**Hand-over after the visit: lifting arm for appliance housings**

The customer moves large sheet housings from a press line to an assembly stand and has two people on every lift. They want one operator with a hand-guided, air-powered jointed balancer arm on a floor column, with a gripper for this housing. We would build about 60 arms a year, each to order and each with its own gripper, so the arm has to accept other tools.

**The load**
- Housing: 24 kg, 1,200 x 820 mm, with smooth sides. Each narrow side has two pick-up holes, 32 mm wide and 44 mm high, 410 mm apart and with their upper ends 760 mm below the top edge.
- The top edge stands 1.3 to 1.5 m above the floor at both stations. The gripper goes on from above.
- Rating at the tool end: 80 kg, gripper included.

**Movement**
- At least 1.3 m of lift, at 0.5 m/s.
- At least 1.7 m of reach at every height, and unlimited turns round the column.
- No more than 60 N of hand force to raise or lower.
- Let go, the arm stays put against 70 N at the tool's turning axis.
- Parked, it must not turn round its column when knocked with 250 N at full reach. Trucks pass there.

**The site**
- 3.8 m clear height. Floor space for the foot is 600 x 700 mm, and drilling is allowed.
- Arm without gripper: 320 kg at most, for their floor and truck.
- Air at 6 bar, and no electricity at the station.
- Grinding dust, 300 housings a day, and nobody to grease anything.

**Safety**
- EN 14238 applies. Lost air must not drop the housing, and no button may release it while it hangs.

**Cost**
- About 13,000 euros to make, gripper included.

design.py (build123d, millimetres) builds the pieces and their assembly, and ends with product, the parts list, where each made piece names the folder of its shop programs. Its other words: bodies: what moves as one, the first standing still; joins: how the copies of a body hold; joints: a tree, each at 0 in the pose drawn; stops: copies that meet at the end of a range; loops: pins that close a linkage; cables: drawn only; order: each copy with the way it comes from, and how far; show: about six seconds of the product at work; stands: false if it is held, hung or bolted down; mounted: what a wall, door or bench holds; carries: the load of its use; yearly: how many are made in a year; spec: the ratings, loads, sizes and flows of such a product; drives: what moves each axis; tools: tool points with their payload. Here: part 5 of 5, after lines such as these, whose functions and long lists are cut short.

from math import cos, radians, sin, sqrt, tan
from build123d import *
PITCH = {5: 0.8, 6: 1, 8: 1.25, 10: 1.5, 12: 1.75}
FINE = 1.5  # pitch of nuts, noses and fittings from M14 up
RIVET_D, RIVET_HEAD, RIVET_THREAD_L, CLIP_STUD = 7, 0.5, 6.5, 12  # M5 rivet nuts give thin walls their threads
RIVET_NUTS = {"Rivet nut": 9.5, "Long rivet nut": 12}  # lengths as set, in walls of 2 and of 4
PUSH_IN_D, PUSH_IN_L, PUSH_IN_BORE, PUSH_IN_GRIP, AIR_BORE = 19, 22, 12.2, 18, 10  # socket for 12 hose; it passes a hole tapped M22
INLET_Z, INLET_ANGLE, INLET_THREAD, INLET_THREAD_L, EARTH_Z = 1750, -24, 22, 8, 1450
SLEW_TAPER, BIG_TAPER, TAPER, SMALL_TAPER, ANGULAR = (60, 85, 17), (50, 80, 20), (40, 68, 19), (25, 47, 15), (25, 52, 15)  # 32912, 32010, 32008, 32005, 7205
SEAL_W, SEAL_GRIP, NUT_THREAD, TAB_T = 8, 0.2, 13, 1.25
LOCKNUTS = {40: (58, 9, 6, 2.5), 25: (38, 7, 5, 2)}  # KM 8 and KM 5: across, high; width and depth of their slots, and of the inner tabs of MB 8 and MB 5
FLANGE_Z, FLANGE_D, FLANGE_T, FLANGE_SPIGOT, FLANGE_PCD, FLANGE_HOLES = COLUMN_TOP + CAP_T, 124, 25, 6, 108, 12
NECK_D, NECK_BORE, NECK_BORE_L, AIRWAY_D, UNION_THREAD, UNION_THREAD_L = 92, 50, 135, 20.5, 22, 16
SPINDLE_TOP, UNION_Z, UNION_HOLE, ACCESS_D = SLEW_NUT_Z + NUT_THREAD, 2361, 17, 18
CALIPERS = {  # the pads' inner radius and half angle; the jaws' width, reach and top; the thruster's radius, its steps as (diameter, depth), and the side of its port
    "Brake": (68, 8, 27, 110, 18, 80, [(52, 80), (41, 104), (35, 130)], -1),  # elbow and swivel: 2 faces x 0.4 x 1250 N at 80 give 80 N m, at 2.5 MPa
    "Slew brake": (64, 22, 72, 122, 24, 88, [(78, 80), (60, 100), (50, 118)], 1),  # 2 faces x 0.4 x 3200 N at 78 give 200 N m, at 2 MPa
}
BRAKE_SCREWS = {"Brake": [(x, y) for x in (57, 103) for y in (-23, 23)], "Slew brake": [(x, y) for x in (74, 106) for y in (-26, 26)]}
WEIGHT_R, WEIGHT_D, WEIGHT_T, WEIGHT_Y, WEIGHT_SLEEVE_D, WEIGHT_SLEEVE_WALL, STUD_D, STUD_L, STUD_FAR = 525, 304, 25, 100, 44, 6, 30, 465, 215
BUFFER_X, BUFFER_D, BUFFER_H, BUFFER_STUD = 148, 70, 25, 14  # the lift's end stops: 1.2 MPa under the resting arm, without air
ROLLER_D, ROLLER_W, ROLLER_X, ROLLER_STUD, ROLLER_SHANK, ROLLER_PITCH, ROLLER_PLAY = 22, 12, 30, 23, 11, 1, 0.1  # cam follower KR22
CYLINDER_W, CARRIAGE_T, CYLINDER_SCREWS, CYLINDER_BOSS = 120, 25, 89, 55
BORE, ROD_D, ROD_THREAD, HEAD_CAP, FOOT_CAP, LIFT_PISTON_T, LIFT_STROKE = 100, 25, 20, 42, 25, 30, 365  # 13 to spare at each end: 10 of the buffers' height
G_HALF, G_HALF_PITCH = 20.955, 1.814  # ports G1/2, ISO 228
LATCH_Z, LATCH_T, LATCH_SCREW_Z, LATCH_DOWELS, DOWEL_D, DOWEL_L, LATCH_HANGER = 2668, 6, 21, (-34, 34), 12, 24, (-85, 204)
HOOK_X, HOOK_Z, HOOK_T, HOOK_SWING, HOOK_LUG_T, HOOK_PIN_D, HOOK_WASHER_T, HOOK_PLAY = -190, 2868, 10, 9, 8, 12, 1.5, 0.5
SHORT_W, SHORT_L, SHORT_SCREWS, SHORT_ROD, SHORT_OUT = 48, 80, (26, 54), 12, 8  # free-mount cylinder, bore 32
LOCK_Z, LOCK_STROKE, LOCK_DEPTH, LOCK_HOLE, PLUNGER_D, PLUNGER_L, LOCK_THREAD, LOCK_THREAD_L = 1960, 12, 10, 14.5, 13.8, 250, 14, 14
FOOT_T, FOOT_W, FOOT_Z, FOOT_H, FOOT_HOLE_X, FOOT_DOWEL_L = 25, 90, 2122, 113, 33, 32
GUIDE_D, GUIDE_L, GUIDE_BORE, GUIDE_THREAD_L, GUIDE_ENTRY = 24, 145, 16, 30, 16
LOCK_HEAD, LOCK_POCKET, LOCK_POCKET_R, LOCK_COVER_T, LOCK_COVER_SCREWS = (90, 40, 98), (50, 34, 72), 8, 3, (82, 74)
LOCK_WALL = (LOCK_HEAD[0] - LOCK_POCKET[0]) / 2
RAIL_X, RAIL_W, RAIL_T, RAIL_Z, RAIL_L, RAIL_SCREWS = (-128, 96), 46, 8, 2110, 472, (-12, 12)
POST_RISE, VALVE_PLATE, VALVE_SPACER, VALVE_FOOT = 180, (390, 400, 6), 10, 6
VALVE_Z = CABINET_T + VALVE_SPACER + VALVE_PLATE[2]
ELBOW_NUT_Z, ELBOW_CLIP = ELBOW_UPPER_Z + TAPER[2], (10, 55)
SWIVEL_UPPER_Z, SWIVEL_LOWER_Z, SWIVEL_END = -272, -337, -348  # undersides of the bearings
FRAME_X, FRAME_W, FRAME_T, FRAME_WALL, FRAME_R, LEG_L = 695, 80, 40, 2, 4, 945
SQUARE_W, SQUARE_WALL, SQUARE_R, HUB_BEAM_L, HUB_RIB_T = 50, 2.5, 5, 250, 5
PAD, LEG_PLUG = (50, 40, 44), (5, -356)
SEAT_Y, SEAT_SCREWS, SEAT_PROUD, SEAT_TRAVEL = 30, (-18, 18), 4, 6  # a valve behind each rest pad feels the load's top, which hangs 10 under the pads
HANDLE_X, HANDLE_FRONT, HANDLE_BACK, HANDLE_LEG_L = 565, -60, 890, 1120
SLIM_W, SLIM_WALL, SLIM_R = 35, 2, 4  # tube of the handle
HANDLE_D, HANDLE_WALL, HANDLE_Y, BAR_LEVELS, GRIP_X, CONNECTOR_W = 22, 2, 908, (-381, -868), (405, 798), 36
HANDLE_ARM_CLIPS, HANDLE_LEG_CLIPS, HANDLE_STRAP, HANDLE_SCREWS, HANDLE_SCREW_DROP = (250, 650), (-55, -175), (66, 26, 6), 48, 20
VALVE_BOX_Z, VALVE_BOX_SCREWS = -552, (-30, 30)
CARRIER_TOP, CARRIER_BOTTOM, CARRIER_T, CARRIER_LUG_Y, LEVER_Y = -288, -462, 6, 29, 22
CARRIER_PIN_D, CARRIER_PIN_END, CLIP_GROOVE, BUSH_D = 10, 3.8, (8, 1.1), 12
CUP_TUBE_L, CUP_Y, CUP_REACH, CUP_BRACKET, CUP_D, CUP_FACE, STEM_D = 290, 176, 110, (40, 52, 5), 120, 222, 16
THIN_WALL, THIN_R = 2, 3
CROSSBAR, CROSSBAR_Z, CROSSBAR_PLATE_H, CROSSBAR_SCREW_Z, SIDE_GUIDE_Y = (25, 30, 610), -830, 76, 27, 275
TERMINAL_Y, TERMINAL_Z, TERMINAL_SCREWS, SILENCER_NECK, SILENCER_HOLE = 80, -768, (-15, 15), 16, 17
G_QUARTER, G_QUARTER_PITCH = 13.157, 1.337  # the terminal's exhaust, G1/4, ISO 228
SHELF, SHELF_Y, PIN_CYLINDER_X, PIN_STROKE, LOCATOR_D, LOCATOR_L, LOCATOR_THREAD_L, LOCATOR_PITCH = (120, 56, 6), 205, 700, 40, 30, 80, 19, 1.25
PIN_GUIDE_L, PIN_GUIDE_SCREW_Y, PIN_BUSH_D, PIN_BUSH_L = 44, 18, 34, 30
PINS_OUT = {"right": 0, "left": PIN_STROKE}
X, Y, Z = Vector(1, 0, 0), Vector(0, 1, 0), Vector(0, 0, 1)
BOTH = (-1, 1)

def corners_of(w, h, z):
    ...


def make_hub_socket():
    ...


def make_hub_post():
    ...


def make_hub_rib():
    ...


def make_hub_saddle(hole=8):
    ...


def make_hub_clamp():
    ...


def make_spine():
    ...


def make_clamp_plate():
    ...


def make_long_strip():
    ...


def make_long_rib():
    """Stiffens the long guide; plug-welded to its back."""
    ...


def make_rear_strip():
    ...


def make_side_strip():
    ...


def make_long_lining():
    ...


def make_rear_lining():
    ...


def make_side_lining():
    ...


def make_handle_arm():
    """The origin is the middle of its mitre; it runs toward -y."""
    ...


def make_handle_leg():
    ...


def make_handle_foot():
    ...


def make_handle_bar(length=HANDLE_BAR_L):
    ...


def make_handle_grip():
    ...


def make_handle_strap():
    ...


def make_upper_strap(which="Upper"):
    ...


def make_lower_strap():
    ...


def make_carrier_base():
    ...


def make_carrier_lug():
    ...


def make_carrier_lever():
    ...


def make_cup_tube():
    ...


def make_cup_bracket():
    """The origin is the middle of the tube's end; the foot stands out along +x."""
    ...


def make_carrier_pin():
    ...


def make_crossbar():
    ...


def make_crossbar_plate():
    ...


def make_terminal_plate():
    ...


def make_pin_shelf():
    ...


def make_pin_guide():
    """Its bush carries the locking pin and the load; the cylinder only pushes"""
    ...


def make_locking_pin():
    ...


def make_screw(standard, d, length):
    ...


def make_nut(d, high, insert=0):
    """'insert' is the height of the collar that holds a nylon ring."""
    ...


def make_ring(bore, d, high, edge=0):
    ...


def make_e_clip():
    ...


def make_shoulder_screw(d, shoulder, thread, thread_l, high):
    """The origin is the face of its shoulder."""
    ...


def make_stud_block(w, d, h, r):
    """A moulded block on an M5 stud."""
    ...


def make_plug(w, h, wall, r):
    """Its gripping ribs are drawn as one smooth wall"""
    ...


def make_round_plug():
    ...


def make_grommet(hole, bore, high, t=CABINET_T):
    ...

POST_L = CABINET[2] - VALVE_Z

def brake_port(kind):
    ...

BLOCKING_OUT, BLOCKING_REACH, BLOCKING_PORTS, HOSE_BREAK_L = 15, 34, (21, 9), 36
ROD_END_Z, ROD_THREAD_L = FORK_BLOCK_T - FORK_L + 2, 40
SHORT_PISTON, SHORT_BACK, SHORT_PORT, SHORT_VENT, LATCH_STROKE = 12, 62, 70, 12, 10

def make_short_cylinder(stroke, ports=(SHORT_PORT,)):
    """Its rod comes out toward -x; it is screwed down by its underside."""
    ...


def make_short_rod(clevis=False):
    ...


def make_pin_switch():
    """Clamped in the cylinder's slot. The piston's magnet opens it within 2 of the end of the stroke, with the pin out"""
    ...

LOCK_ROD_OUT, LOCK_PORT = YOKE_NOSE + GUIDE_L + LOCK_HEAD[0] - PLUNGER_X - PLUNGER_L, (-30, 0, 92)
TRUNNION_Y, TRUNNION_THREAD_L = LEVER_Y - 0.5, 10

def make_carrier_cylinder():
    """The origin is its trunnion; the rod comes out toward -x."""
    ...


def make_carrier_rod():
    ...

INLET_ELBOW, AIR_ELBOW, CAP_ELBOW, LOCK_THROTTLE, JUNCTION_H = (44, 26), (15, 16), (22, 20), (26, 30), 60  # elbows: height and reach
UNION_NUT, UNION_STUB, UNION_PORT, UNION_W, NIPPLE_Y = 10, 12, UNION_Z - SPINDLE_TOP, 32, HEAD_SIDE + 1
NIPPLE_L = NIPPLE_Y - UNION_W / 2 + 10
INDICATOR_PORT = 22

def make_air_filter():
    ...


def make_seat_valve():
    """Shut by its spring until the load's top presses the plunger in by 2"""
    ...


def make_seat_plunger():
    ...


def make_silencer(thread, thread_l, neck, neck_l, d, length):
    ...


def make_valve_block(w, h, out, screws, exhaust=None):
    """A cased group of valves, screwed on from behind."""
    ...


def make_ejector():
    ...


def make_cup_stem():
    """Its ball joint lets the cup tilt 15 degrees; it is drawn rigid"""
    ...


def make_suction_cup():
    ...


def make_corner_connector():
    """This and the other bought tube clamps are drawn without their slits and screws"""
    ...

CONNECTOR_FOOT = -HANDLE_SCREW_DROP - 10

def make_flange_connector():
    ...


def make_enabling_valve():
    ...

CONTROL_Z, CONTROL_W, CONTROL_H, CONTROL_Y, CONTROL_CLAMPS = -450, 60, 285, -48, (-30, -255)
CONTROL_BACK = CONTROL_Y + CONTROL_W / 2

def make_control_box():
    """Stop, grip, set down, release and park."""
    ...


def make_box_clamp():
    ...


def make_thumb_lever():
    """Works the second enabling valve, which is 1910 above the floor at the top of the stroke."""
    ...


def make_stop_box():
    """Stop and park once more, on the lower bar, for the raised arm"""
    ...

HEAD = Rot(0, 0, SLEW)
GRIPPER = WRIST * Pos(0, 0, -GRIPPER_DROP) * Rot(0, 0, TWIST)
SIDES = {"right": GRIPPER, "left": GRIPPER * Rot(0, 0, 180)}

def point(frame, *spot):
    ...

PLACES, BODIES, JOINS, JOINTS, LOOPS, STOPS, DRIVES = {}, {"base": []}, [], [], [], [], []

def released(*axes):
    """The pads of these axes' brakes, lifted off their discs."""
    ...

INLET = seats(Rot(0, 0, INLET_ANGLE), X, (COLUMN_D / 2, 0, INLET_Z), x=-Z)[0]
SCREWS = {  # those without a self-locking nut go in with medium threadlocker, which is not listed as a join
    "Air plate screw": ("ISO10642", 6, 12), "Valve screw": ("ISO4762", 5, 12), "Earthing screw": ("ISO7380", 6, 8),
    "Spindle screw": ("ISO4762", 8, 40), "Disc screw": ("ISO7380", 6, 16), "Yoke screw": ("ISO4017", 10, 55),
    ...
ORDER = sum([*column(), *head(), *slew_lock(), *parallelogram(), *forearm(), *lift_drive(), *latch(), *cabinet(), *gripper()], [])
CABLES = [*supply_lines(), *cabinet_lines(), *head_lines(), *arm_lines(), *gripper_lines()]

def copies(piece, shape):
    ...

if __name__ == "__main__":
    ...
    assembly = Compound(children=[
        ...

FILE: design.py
        *copies("Hub saddle", make_hub_saddle()),  # Hub saddle
        *copies("Hub post", make_hub_post()),  # Hub post
        *copies("Hub socket", make_hub_socket()),  # Hub socket
        *copies("Hub rib", make_hub_rib()),  # Hub rib
        *copies("Hub clamp", make_hub_clamp()),  # Hub clamp
        *copies("Hub screw", make_screw(*SCREWS["Hub screw"])),  # Hub screw
        *copies("Clamp foot", make_clamp_plate()),  # Clamp foot
        *copies("Spine", make_spine()),  # Spine
        *copies("Clamp plate", make_clamp_plate()),  # Clamp plate
        *copies("Spine screw", make_screw(*SCREWS["Spine screw"])),  # Spine screw
        *copies("Spine plug", make_plug(SQUARE_W, SQUARE_W, SQUARE_WALL, SQUARE_R)),  # Spine plug
        *copies("Guide foot", make_clamp_plate()),  # Guide foot
        *copies("Long strip", make_long_strip()),  # Long strip
        *copies("Long rib", make_long_rib()),  # Long rib
        *copies("Long lining", make_long_lining()),  # Long lining
        *copies("Lining screw", make_screw(*SCREWS["Lining screw"])),  # Lining screw
        *copies("Guide clamp screw", make_screw(*SCREWS["Guide clamp screw"])),  # Guide clamp screw
        *copies("Rear strip", make_rear_strip()),  # Rear strip
        *copies("Rear lining", make_rear_lining()),  # Rear lining
        *copies("Handle bar", make_handle_bar()),  # Handle bar
        *copies("Flange connector", make_flange_connector()),  # Flange connector
        *copies("Enabling valve", make_enabling_valve()),  # Enabling valve
        *copies("Clamp screw", make_screw(*SCREWS["Clamp screw"])),  # Clamp screw
        *copies("Corner connector", make_corner_connector()),  # Corner connector
        *copies("Round plug", make_round_plug()),  # Round plug
        *copies("Handle grip", make_handle_grip()),  # Handle grip
        *copies("Control box", make_control_box()),  # Control box
        *copies("Box clamp", make_box_clamp()),  # Box clamp
        *copies("Thumb lever", make_thumb_lever()),  # Thumb lever
        *copies("Stop box", make_stop_box()),  # Stop box
        *copies("Handle arm", make_handle_arm()),  # Handle arm
        *copies("Handle leg", make_handle_leg()),  # Handle leg
        *copies("Handle foot", make_handle_foot()),  # Handle foot
        *copies("Handle plug", make_plug(SLIM_W, SLIM_W, SLIM_WALL, SLIM_R)),  # Handle plug
        *copies("Valve box", make_valve_block(105, 50, 85, VALVE_BOX_SCREWS)),  # Valve box
        *copies("Handle strap", make_handle_strap()),  # Handle strap
        *copies("Handle screw", make_screw(*SCREWS["Handle screw"])),  # Handle screw
        *copies("Strap screw", make_screw(*SCREWS["Strap screw"])),  # Strap screw
        *copies("Air filter", make_air_filter()),  # Air filter
        *copies("Junction", make_stud_block(56, 44, JUNCTION_H, 8)),  # Junction
        *copies("Rest pad", make_stud_block(*PAD, 3)),  # Rest pad
        *copies("Seat valve", make_seat_valve()),  # Seat valve
        *copies("Seat plunger", make_seat_plunger()),  # Seat plunger
        *copies("Seat valve screw", make_screw(*SCREWS["Seat valve screw"])),  # Seat valve screw
        *copies("Leg plug", make_grommet(8, 0, 2, FRAME_WALL)),  # Leg plug
        *copies("Carrier base", make_carrier_base()),  # Carrier base
        *copies("Carrier lug", make_carrier_lug()),  # Carrier lug
        *copies("Cup tube", make_cup_tube()),  # Cup tube
        *copies("Carrier lever", make_carrier_lever()),  # Carrier lever
        *copies("Cup bracket", make_cup_bracket()),  # Cup bracket
        *copies("Lever bush", make_ring(CARRIER_PIN_D, BUSH_D + 0.04, CARRIER_T)),  # Lever bush
        *copies("Carrier cylinder", make_carrier_cylinder()),  # Carrier cylinder
        *copies("Carrier rod", make_carrier_rod()),  # Carrier rod
        *copies("Trunnion screw", make_shoulder_screw(CARRIER_PIN_D, CARRIER_T + 1, 8, 9, 5)),  # Trunnion screw
        *copies("Cup stem", make_cup_stem()),  # Cup stem
        *copies("Suction cup", make_suction_cup()),  # Suction cup
        *copies("Stem nut", make_nut(STEM_D, 8)),  # Stem nut
        *copies("Ejector", make_ejector()),  # Ejector
        *copies("Carrier pin", make_carrier_pin()),  # Carrier pin
        *copies("E-clip", make_e_clip()),  # E-clip
        *copies("Upper strap", make_upper_strap()),  # Upper strap
        *copies("Lower strap", make_lower_strap()),  # Lower strap
        *copies("Crossbar", make_crossbar()),  # Crossbar
        *copies("Crossbar plate", make_crossbar_plate()),  # Crossbar plate
        *copies("Crossbar plug", make_plug(*CROSSBAR[:2], THIN_WALL, THIN_R)),  # Crossbar plug
        *copies("Side strip", make_side_strip()),  # Side strip
        *copies("Side lining", make_side_lining()),  # Side lining
        *copies("Pin shelf", make_pin_shelf()),  # Pin shelf
        *copies("Pin cylinder", make_short_cylinder(PIN_STROKE)),  # Pin cylinder
        *copies("Pin rod", make_short_rod()),  # Pin rod
        *copies("Pin switch", make_pin_switch()),  # Pin switch
        *copies("Locking pin", make_locking_pin()),  # Locking pin
        *copies("Pin guide", make_pin_guide()),  # Pin guide
        *copies("Pin bush", make_ring(LOCATOR_D, PIN_BUSH_D + 0.04, PIN_BUSH_L, 0.5)),  # Pin bush
        *copies("Pin guide screw", make_screw(*SCREWS["Pin guide screw"])),  # Pin guide screw
        *copies("Crossbar screw", make_screw(*SCREWS["Crossbar screw"])),  # Crossbar screw
        *copies("Pin cylinder screw", make_screw(*SCREWS["Pin cylinder screw"])),  # Pin cylinder screw
        *copies("Terminal plate", make_terminal_plate()),  # Terminal plate
        *copies("Valve terminal", make_valve_block(50, 42, 100, TERMINAL_SCREWS, G_QUARTER)),  # Valve terminal
        *copies("Terminal screw", make_screw(*SCREWS["Terminal screw"])),  # Terminal screw
        *copies("Silencer", make_silencer(G_QUARTER, 9, SILENCER_NECK, 21, 28, 50)),  # Silencer
        *copies("Socket screw", make_screw(*SCREWS["Socket screw"])),  # Socket screw
    ])


# ---------------------------------------------------------------- Product

RED, ZINC, BRIGHT, GREY, GREEN, BLACK = "#d0141c paint", "zinc steel", "aluminium", "#b4b6ba paint", "#0f9655 plastic", "black plastic"
S235, S355, C45, CRMO, ALU = "mild steel S235", "structural steel S355", "steel C45", "alloy steel 42CrMo4", "aluminium 6061-T6"


def male(d, length, z=0, pitch=None):
    return {"male": True, "d": d, "pitch": pitch or PITCH.get(d, FINE), "from": [0, 0, z], "to": [0, 0, z - length]}


def female(d, depth, face, *spots, pitch=None):
    return [{"male": False, "d": d, "pitch": pitch or PITCH.get(d, FINE), "from": list(Vector(spot)), "to": list(Vector(spot) - face * depth)} for spot in spots]


def made(material, finish, *pieces):
    return {piece: {"folder": piece.lower().replace(" ", "_"), "material": material, "finish": finish} for piece in pieces}


def bought(name, finish, material, grams, *threads):
    return {"bought": name, "finish": finish, "material": material, "grams": grams, **({"threads": list(threads)} if threads else {})}


CALIPER = "floating disc brake caliper, spring-applied with 1250 N, released by 4.5 bar"
SLEW_CALIPER = "floating disc brake caliper, spring-applied with 3200 N, released by 4.5 bar"
LIFT_CYLINDER = f"low-friction pneumatic cylinder ISO 15552, bore {BORE}, stroke {LIFT_STROKE}"
LOCK_CYLINDER = f"pneumatic cylinder, bore 20, stroke {LOCK_STROKE}, spring-extended, nose M14 x 1.5"
PIN_CYLINDER = f"free-mount pneumatic cylinder, bore 32, stroke {PIN_STROKE}, with magnetic piston"
SEAT_VALVE = "plunger-operated 3/2 air valve, normally shut, spring return, push-in for 3 hose"

PIECES = {
    **made(S235, RED, "Base plate", "Gusset", "Sill bar", "Striker", "Cabinet arm", "Lock lug", "Elbow lug", "Weight sleeve",
           "Cross beam", "Leg", "Handle arm", "Handle leg", "Handle foot"),
    **made(S355, RED, "Column", "Column cap", "Head tube", "Head hub", "Beam", "Beam tail", "Pivot boss", "Tie rod", "Elbow housing", "Lower elbow ring", "Upper elbow ring",
           "Elbow cheek", "Slew disc", "Elbow disc", "Elbow stop pin", "Forearm", "Elbow spindle", "Swivel post", "Lock bar", "Lock foot", "Bar cap"),
    **made(CRMO, RED, "Slew spindle"),
    **made(CRMO, ZINC, "Swivel spindle", "Roller track", "Catch pin", "Lock plunger"),
    **made(C45, ZINC, "Pivot pin", "Carrier pin", "Locking pin"),
    **made(S355, ZINC, "Swivel disc", "Swivel stop pin", "Latch plate", "Hook lug", "Guide foot", "Long strip", "Rear strip", "Cup bracket", "Lock yoke"),
    **made(S235, ZINC, "Air unit plate", "Swivel lug", "Pin keeper", "Lock guide", "Bracket back", "Bracket side",
           "Carriage", "Fork cheek", "Fork block", "Latch bridge", "Hook", "Pivot sleeve", "Pivot spacer", "Seal ring", "Swivel sleeve", "Pivot washer", "Fork washer", "Weight disc",
           "Hub socket", "Hub post", "Hub beam", "Hub rib", "Hub saddle", "Handle strap", "Carrier lever", "Cup tube", "Long rib"),
    **made(ALU, BRIGHT, "Cabinet rail", "Lock head", "Pin guide", "Elbow cap", "Swivel housing", "Hub clamp", "Spine", "Clamp foot", "Clamp plate",
           "Upper strap", "Lower strap", "Carrier base", "Carrier lug", "Crossbar", "Crossbar plate", "Terminal plate", "Pin shelf"),
    **made("aluminium 5052-H32", BRIGHT, "Valve plate", "Side strip", "Lock cover"),
    **made("stainless steel 304", "stainless steel", "Handle bar", "Handle grip"),
    **made("steel DC01", GREY, "Cabinet", "Cabinet lid"),
    **made("PP", GREEN, "Long lining", "Rear lining", "Side lining"),
    **{piece: {"bought": f"{standard} M{d}x{length}", "finish": ZINC} for piece, (standard, d, length) in SCREWS.items()},
    "Nut M8": {"bought": "ISO7040 M8"},
    "Steady nut": {"bought": "ISO4032 M8"},
    "Hook nut": {"bought": "ISO7040 M10"},
    "Yoke nut": {"bought": "ISO7040 M10"},
    "Guide nut": {"bought": f"ISO4035 M{GUIDE_D}x1.5"},
    "Foot dowel": {"bought": f"ISO2338 {DOWEL_D}x{FOOT_DOWEL_L}"},
    "Latch dowel": {"bought": f"ISO2338 {DOWEL_D}x{DOWEL_L}"},
    "Cap screw": {"bought": "ISO4026 M5x8"},
    "Rod nut": {"bought": "ISO4035 M20x1.5"},
    "Stem nut": {"bought": "ISO4035 M16x1.5", "finish": "brass"},
    "E-clip": {"bought": "DIN6799 8"},
    "Pivot bearing inner": bought("taper roller bearing 32005 X", "steel", "steel", 75),
    "Pivot bearing outer": bought("taper roller bearing 32005 X", "steel", "steel", 40),
    "Setting shim": bought("ground shim ring 25 x 30, chosen by measure in steps of 0.02", "steel", "steel", 2),
    "Side shim": bought("pack of shim rings DIN 988, 25 x 35, made up by measure in steps of 0.1", "steel", "steel", 7),
    "Slew bearing inner": bought("taper roller bearing 32912", "steel", "steel", 190),
    "Slew bearing outer": bought("taper roller bearing 32912", "steel", "steel", 95),
    "Elbow bearing inner": bought("taper roller bearing 32010 X", "steel", "steel", 250),
    "Elbow bearing outer": bought("taper roller bearing 32010 X", "steel", "steel", 130),
    "Taper bearing inner": bought("taper roller bearing 32008 X", "steel", "steel", 180),
    "Taper bearing outer": bought("taper roller bearing 32008 X", "steel", "steel", 100),
    "Swivel bearing inner": bought("angular contact ball bearing 7205 B 2RS", "steel", "steel", 70),
    "Swivel bearing outer": bought("angular contact ball bearing 7205 B 2RS", "steel", "steel", 60),
    "Slew seal": bought("radial seal with an outer lip 68 x 85 x 8", "black rubber", "rubber NBR", 28),
    "Hub seal": bought("radial shaft seal 50 x 68 x 8", "black rubber", "rubber NBR", 22),
    "Elbow seal": bought("radial shaft seal 58 x 80 x 8", "black rubber", "rubber NBR", 30),
    "Pivot seal": bought("radial shaft seal 35 x 47 x 7", "black rubber", "rubber NBR", 9),
    "Locknut": bought("bearing nut DIN 981, KM 8, M40 x 1.5", "steel", "steel", 85, *female(TAPER[0], LOCKNUTS[TAPER[0]][1], -Z, (0, 0, 0))),
    "Swivel locknut": bought("bearing nut DIN 981, KM 5, M25 x 1.5", "steel", "steel", 28, *female(ANGULAR[0], LOCKNUTS[ANGULAR[0]][1], -Z, (0, 0, 0))),
    "Tab washer": bought("tab washer DIN 5406, MB 8", "steel", "steel", 13),
    "Swivel tab washer": bought("tab washer DIN 5406, MB 5", "steel", "steel", 6),
    "Slew brake body": bought(SLEW_CALIPER, BRIGHT, "aluminium", 2300, *female(6, 12, Z, *[(*spot, CALIPERS["Slew brake"][4]) for spot in BRAKE_SCREWS["Slew brake"]]),
                              *female(5, 6, *reversed(brake_port("Slew brake")))),
    "Slew brake pad": bought(SLEW_CALIPER, "dark grey plastic", "phenolic laminate", 15),
    "Brake body": bought(CALIPER, BRIGHT, "aluminium", 850, *female(5, 6, *reversed(brake_port("Brake")))),
    "Brake pad": bought(CALIPER, "dark grey plastic", "phenolic laminate", 5),
    "Floor anchor": bought("head and washer of a floor anchor M16", ZINC, "steel", 75),
    "Weight stud": bought(f"threaded rod M{STUD_D} x {STUD_L}", ZINC, "steel", 2160, male(STUD_D, STUD_L, STUD_L, 3.5)),
    "Weight nut": bought("self-locking nut DIN 985, M30", ZINC, "steel", 215, *female(STUD_D, 30, -Z, (0, 0, 0), pitch=3.5)),
    "Catch washer": bought("washer DIN 7349, 8.4 x 21 x 4", ZINC, "steel", 9),
    "Earthing washer": bought("washer ISO 7093, 6.4 x 18 x 1.6", ZINC, "steel", 3),
    "Hook washer": bought("thrust washer 12 x 24 x 1.5", "bronze", "sintered bronze", 4),
    "Rivet nut": bought("blind rivet nut M5, small head, grip 0.5 to 3", ZINC, "steel", 2, *female(5, RIVET_THREAD_L, -Z, (0, 0, -RIVET_NUTS["Rivet nut"]))),
    "Long rivet nut": bought("blind rivet nut M5, small head, grip 3 to 5.5", ZINC, "steel", 2, *female(5, RIVET_THREAD_L, -Z, (0, 0, -RIVET_NUTS["Long rivet nut"]))),
    "Hook screw": bought("shoulder screw ISO 7379, 12 x 30, M10", "blackened steel", "steel", 52, male(10, 16)),
    "Trunnion screw": bought("trunnion screw of the cylinder, 10 x 7, M8", "blackened steel", "steel", 14, male(8, 9)),
    "Cam follower": bought("cam follower KR22", "steel", "steel", 45, male(10, ROLLER_STUD - ROLLER_SHANK, -ROLLER_SHANK, ROLLER_PITCH)),
    "Lever bush": bought("plain bearing bush 10 x 12 x 6", "bronze", "sintered bronze", 2),
    "Pin bush": bought("polymer plain bearing bush 30 x 34 x 30", "dark grey plastic", "acetal (POM)", 9),
    "Lift buffer": bought("polyurethane buffer 70 x 25, 90 Shore A, stud M10", "black rubber", "TPU", 190, male(10, BUFFER_STUD)),
    "Stop sleeve": bought("polyurethane sleeve 15.5 x 52 x 16, 90 Shore A", "black rubber", "TPU", 37),
    "Rest pad": bought("block buffer 50 x 40 x 44, M5", "black rubber", "rubber NR", 105, male(5, CLIP_STUD)),
    "Blanking plug": bought("blind grommet 8", "#d0d0d4 plastic", "rubber EPDM", 1),
    "Leg plug": bought("blind grommet 8, for a wall of 2", "#d0d0d4 plastic", "rubber EPDM", 1),
    "Handle plug": bought("tube plug 35 x 35 x 2", BLACK, "LDPE", 6),
    "Round plug": bought("tube plug 22 x 2", BLACK, "LDPE", 2),
    "Arm plug": bought("tube plug 60 x 70", BLACK, "LDPE", 20),
    "Spine plug": bought("tube plug 50 x 50", BLACK, "LDPE", 12),
    "Crossbar plug": bought("tube plug 25 x 30", BLACK, "LDPE", 4),
    "Conduit clip": bought("conduit holder for 22, on an M5 stud", BLACK, "PA6", 9, male(5, CLIP_STUD)),
    "Line clip": bought("hose holder for 6, on an M5 stud", BLACK, "PA6", 2, male(5, CLIP_STUD)),
    "Conduit gland": bought("conduit sleeve grommet 32, bore 23", "black rubber", "rubber EPDM", 18),
    "Plate grommet": bought("grommet 32, bore 20", "black rubber", "rubber EPDM", 6),
    "Grommet": bought("grommet 20, bore 14", "black rubber", "rubber EPDM", 3),
    "Plate spacer": bought("spacer 6.4 x 12 x 10", ZINC, "steel", 6),
    "Spacer post": bought("hexagon spacer M6, male and female", ZINC, "steel", 120, male(6, VALVE_Z + RAIL_T - 0.5), *female(6, 14, Z, (0, 0, POST_L))),
    "Lift cylinder": bought(LIFT_CYLINDER, BRIGHT, "aluminium", 3600, *female(10, 20, Z, *corners_of(CYLINDER_SCREWS, CYLINDER_SCREWS, 0)),
                            *female(G_HALF, 14, X, (CYLINDER_W / 2, 0, -HEAD_CAP / 2), pitch=G_HALF_PITCH)),
    "Lift barrel": bought(LIFT_CYLINDER, "#76808e paint", "aluminium", 1350),
    "Lift rod": bought(LIFT_CYLINDER, "chrome", "steel", 2600, male(ROD_THREAD, ROD_THREAD_L, ROD_END_Z)),
    "Blocking valve": bought("air-piloted blocking valve G1/2 with sensing port", "nickel", "brass", 190, male(G_HALF, 11, pitch=G_HALF_PITCH),
                             *female(G_HALF, 14, X, (BLOCKING_REACH, 0, BLOCKING_OUT), pitch=G_HALF_PITCH)),
    "Hose-break valve": bought("hose-break valve G1/2 for 12 hose, shuts at 450 l/min", "nickel", "brass", 85, male(G_HALF, 11, pitch=G_HALF_PITCH)),
    "Latch cylinder": bought("free-mount pneumatic cylinder, bore 32, stroke 10, spring return, with clevis", BRIGHT, "aluminium", 330, *female(5, 7.5, -Z, *[(x, 0, -SHORT_W / 2) for x in SHORT_SCREWS]),
                             *female(5, 6, Z, *[(x, 0, SHORT_W / 2 + 10) for x in (SHORT_VENT, SHORT_PORT)])),
    "Latch rod": bought("free-mount pneumatic cylinder, bore 32, stroke 10, spring return, with clevis", "steel", "steel", 130),
    "Pin cylinder": bought(PIN_CYLINDER, BRIGHT, "aluminium", 320, *female(5, 7.5, -Z, *[(x, 0, -SHORT_W / 2) for x in SHORT_SCREWS])),
    "Pin rod": bought(PIN_CYLINDER, "steel", "steel", 90, {"male": True, "d": 10, "pitch": LOCATOR_PITCH, "from": [-SHORT_OUT, 0, 0], "to": [-SHORT_OUT - 16, 0, 0]}),
    "Lock cylinder": bought(LOCK_CYLINDER, "#b0a884 paint", "aluminium", 380, male(LOCK_THREAD, LOCK_THREAD_L), *female(5, 6, -X, LOCK_PORT)),
    "Lock throttle": bought("one-way flow control elbow M5, throttles the exhaust", BLACK, "PBT-GF30", 12, male(5, 4)),
    "Lock rod": bought(LOCK_CYLINDER, "steel", "steel", 35, male(5, 10, -LOCK_ROD_OUT)),

    "Carrier cylinder": bought("pneumatic cylinder, bore 20, stroke 50, with trunnion and rod eye", BRIGHT, "aluminium", 190,
                               *[thread for s in BOTH for thread in female(8, TRUNNION_THREAD_L, s * Y, (0, s * TRUNNION_Y, 0))]),
    "Carrier rod": bought("pneumatic cylinder, bore 20, stroke 50, with trunnion and rod eye", "steel", "steel", 150),
    "Air unit": bought("air service unit G1/2: shut-off valve, filter regulator and gauge", BRIGHT, "aluminium", 900),
    "Shut-off knob": bought("air service unit G1/2: shut-off valve, filter regulator and gauge", "#1650c0 plastic", "PA6", 25),
    "Regulator knob": bought("air service unit G1/2: shut-off valve, filter regulator and gauge", "#1650c0 plastic", "PA6", 30),
    "Inlet elbow": bought("push-in bulkhead elbow M22 x 1.5 for 12 hose", "brass", "brass", 130, male(INLET_THREAD, INLET_THREAD_L)),
    "Air elbow": bought("push-in elbow M5", "#1650c0 plastic", "PBT-GF30", 5, male(5, 4)),
    "Cap elbow": bought("push-in bulkhead elbow M8", "nickel", "brass", 20, male(8, 8)),
    "Union stem": bought("rotary air union M22 x 1.5, push-in for 12 hose", "steel", "steel", 180, male(UNION_THREAD, UNION_STUB)),
    "Union housing": bought("rotary air union M22 x 1.5, push-in for 12 hose", "brass", "brass", 270, *female(16, 12, Y, (0, UNION_W / 2, UNION_PORT))),
    "Union nipple": bought("long push-in nipple M16 x 1.5", "brass", "brass", 85, male(16, 10, 10 - NIPPLE_L)),
    "Swivel fitting": bought("swivelling air fitting M16 x 1.5", BRIGHT, "aluminium", 110, male(16, 11)),
    "Conduit entry": bought("conduit elbow with push-in ports, M8 stud", BRIGHT, "aluminium", 80, male(8, 10)),
    "Manifold": bought("air manifold, eight ports", BRIGHT, "aluminium", 260),
    "Precision regulator": bought("precision pressure regulator G1/4 with gauge, 0.1 to 6 bar", "dark grey paint", "zinc", 520),
    "Volume booster": bought("volume booster G1/2, 1 to 1", BRIGHT, "aluminium", 650),
    "Logic valve": bought("air-piloted universal 3/2 valve G1/4", BRIGHT, "aluminium", 210),
    "Memory valve": bought("double-piloted universal 3/2 air valve G1/4, bistable, with detent", BRIGHT, "aluminium", 240),
    "Lowering valve": bought("air-piloted universal 3/2 valve G1/2, spring return", BRIGHT, "aluminium", 340),
    "Throttle valve": bought("needle throttle valve G1/8, lockable", BRIGHT, "aluminium", 90),
    "Relief valve": bought("adjustable relief valve G1/8 with silencer, set to 2.6 bar", BRIGHT, "aluminium", 100),
    "Pilot reservoir": bought("air reservoir 0.2 l", "stainless steel", "stainless steel 304", 330),
    "Non-return valve": bought("non-return valve G3/8", BRIGHT, "aluminium", 110),
    "Sensing valve": bought("adjustable pressure sequence valve M5, 1 to 8 bar", BRIGHT, "aluminium", 120),
    "Lock valve": bought("hand-operated 3/2 air valve M5", BRIGHT, "aluminium", 55),
    "Brake indicator": bought("pneumatic pressure indicator M5, flat", BRIGHT, "aluminium", 70, *female(5, 5, Z, (INDICATOR_PORT, 0, VALVE_FOOT))),
    "Air filter": bought("in-line air filter G1/4, M5 stud", "#d8d8dc plastic", "PC", 90, male(5, CLIP_STUD)),
    "Junction": bought("conduit junction, M5 stud", BLACK, "PA6", 70, male(5, CLIP_STUD)),
    "Seat valve": bought(SEAT_VALVE, BLACK, "PA6-GF30", 22),
    "Seat plunger": bought(SEAT_VALVE, "stainless steel", "stainless steel 304", 10),
    "Pin switch": bought("pneumatic proximity switch for a cylinder's slot, 3/2, normally shut, with clamp", BLACK, "PA6", 12),
    "Vent silencer": bought("sintered silencer M5", "nickel", "brass", 5, male(5, 4)),
    "Silencer": bought("silencer G1/4", "#e4e4e0 plastic", "HDPE", 18, male(G_QUARTER, 9, pitch=G_QUARTER_PITCH)),
    "Valve box": bought("cased pneumatic logic block: AND, OR, memory and delay elements", "#4c4a3c paint", "aluminium", 650, *female(5, 12, -Z, *[(x, 0, 0) for x in VALVE_BOX_SCREWS])),
    "Valve terminal": bought("valve terminal, two double-piloted 5/2 valves, with through ports for signal lines", BRIGHT, "aluminium", 380,
                             *female(5, 12, -Z, *[(x, 0, 0) for x in TERMINAL_SCREWS]), *female(G_QUARTER, 12, -Z, (0, 0, 0), pitch=G_QUARTER_PITCH)),
    "Ejector": bought("vacuum ejector with non-return, blow-off and sensing valve", "#55575c paint", "aluminium", 150),
    "Cup stem": bought("suction cup 120 on a stem M16 x 1.5", "nickel", "steel", 190, male(STEM_D, 46, 24)),
    "Suction cup": bought("suction cup 120 on a stem M16 x 1.5", "black rubber", "rubber NBR", 110),
    "Corner connector": bought("tube clamp, tee, for 22 tube", BRIGHT, "aluminium", 85),
    "Flange connector": bought("tube clamp, flanged, for 22 tube", "#7c8084 paint", "aluminium", 180,
                               *female(6, 14, -Y, *[(s * HANDLE_SCREWS / 2, HANDLE_BACK - HANDLE_Y, -HANDLE_SCREW_DROP) for s in BOTH]),
                               *female(6, -CONNECTOR_FOOT - HANDLE_D / 2, -Z, (0, 0, CONNECTOR_FOOT))),
    "Enabling valve": bought("lever-operated 3/2 air valve with tube clamp", "#7c8084 paint", "aluminium", 180),
    "Control box": bought("pneumatic push-button box, five buttons", "#a09c9c plastic", "ABS", 700, *female(6, 12, Y, *[(0, CONTROL_BACK, z) for z in CONTROL_CLAMPS])),
    "Box clamp": bought("tube clamp for 22 tube, M6 stud", BRIGHT, "aluminium", 40, {"male": True, "d": 6, "pitch": 1, "from": [0, CONTROL_BACK, 0], "to": [0, CONTROL_BACK - 10, 0]}),
    "Thumb lever": bought("thumb-operated 3/2 air valve with tube clamp", BRIGHT, "aluminium", 70),
    "Stop box": bought("pneumatic push-button box, two buttons, with tube clamp", "#a09c9c plastic", "ABS", 170),
}
for piece, threads in {
    "Lock guide": [male(GUIDE_D, GUIDE_THREAD_L, GUIDE_L + GUIDE_ENTRY)],
    "Slew spindle": [male(TAPER[0], NUT_THREAD, SPINDLE_TOP - FLANGE_Z), *female(UNION_THREAD, UNION_THREAD_L, Z, (0, 0, SPINDLE_TOP - FLANGE_Z))],
    "Elbow spindle": [male(TAPER[0], NUT_THREAD, ELBOW_NUT_Z + NUT_THREAD)],
    "Swivel spindle": [male(ANGULAR[0], SWIVEL_LOWER_Z - SWIVEL_END, SWIVEL_LOWER_Z)],
    "Carriage": [thread for s in BOTH for thread in female(10, ROLLER_STUD + 1 - ROLLER_SHANK, s * Y, *[(k * ROLLER_X, s * (CYLINDER_W / 2 - ROLLER_SHANK - 1), CARRIAGE_T / 2) for k in BOTH], pitch=ROLLER_PITCH)],
    "Lock head": [*female(GUIDE_D, LOCK_WALL, -Z, (0, 0, 0)), *female(LOCK_THREAD, LOCK_WALL, Z, (0, 0, LOCK_HEAD[0]))],
}.items():
    PIECES[piece]["threads"] = threads

ARM_KG, PAYLOAD, GRIPPER_KG = 280, 80, 56


CUP_CONTACT = 17  # the swing at which the cups meet a load as wide as the side guides


def jaws(opened):
    """Cup carriers and locking pins, clear of the load or holding it."""
    return {joint: value for side, out in PINS_OUT.items()
            for joint, value in ((f"{side} carrier", CUP_CONTACT * (not opened)), *[(f"{side} {which} pin", PIN_STROKE * (not opened) - out) for which in ("first", "second")])}


def seated(pressed):
    """The seat valves' plungers, with the rest pads on the load or off it."""
    return {f"{side} seat plunger": SEAT_PROUD * pressed for side in SIDES}


product = {
    "name": "Pneumatic articulated arm balancer, 80 kg, on a floor column",
    "yearly": 60,
    "pieces": PIECES,
    "bodies": BODIES,
    "joins": JOINS,
    "joints": JOINTS,
    "loops": LOOPS,
    "stops": STOPS,
    "drives": DRIVES,
    "tools": [{"on": "Hub socket-1", "at": point(GRIPPER, 0, 0, -600), "payload_kg": PAYLOAD - GRIPPER_KG}],
    "cables": CABLES,
    "order": ORDER,
    "stands": False,
    "mounted": ["Base plate-1", *[f"Floor anchor-{k}" for k in range(1, 5)]],
    "show": [
        {"move": {"latch": HOOK_SWING, "slew lock": -LOCK_STROKE, **released("slew", "elbow", "swivel"), **jaws(True)}, "seconds": 0.5},
        {"move": {"lift": -14}, "seconds": 0.8},
        {"move": {**seated(True), **jaws(False)}, "seconds": 0.5},
        {"move": {"lift": 38, **seated(False)}, "seconds": 1.8},
        {"move": {"slew": 50, "elbow": -60, "swivel": -80}, "seconds": 1.8},
        {"move": {"lift": -10}, "seconds": 1.4},
        {"move": seated(True), "seconds": 0.2},
        {"move": jaws(True), "seconds": 0.4},
    ],
    "carries": [{"on": [f"Locking pin-{k}" for k in range(1, 5)], "newtons": round(9.81 * (PAYLOAD - GRIPPER_KG))}],
    "spec": {
        "grams": (ARM_KG + GRIPPER_KG) * 1000,
        "loads": [{"in": "Lift barrel-1", "bar": 6}],
        "flows": [{"of": "air", "bar": 6, "in": point(INLET, INLET_ELBOW[1] - 2, 0, 0.66 * INLET_ELBOW[0]), "out": point(INLET, 0, 0, 2 - INLET_THREAD_L - PUSH_IN_L), "bore": 9},
                  {"of": "air", "bar": 6, "in": [0, 0, SPINDLE_TOP - UNION_STUB - PUSH_IN_L + 2], "out": point(HEAD, 0, NIPPLE_Y + 18, UNION_Z), "bore": 9}],
    },
}
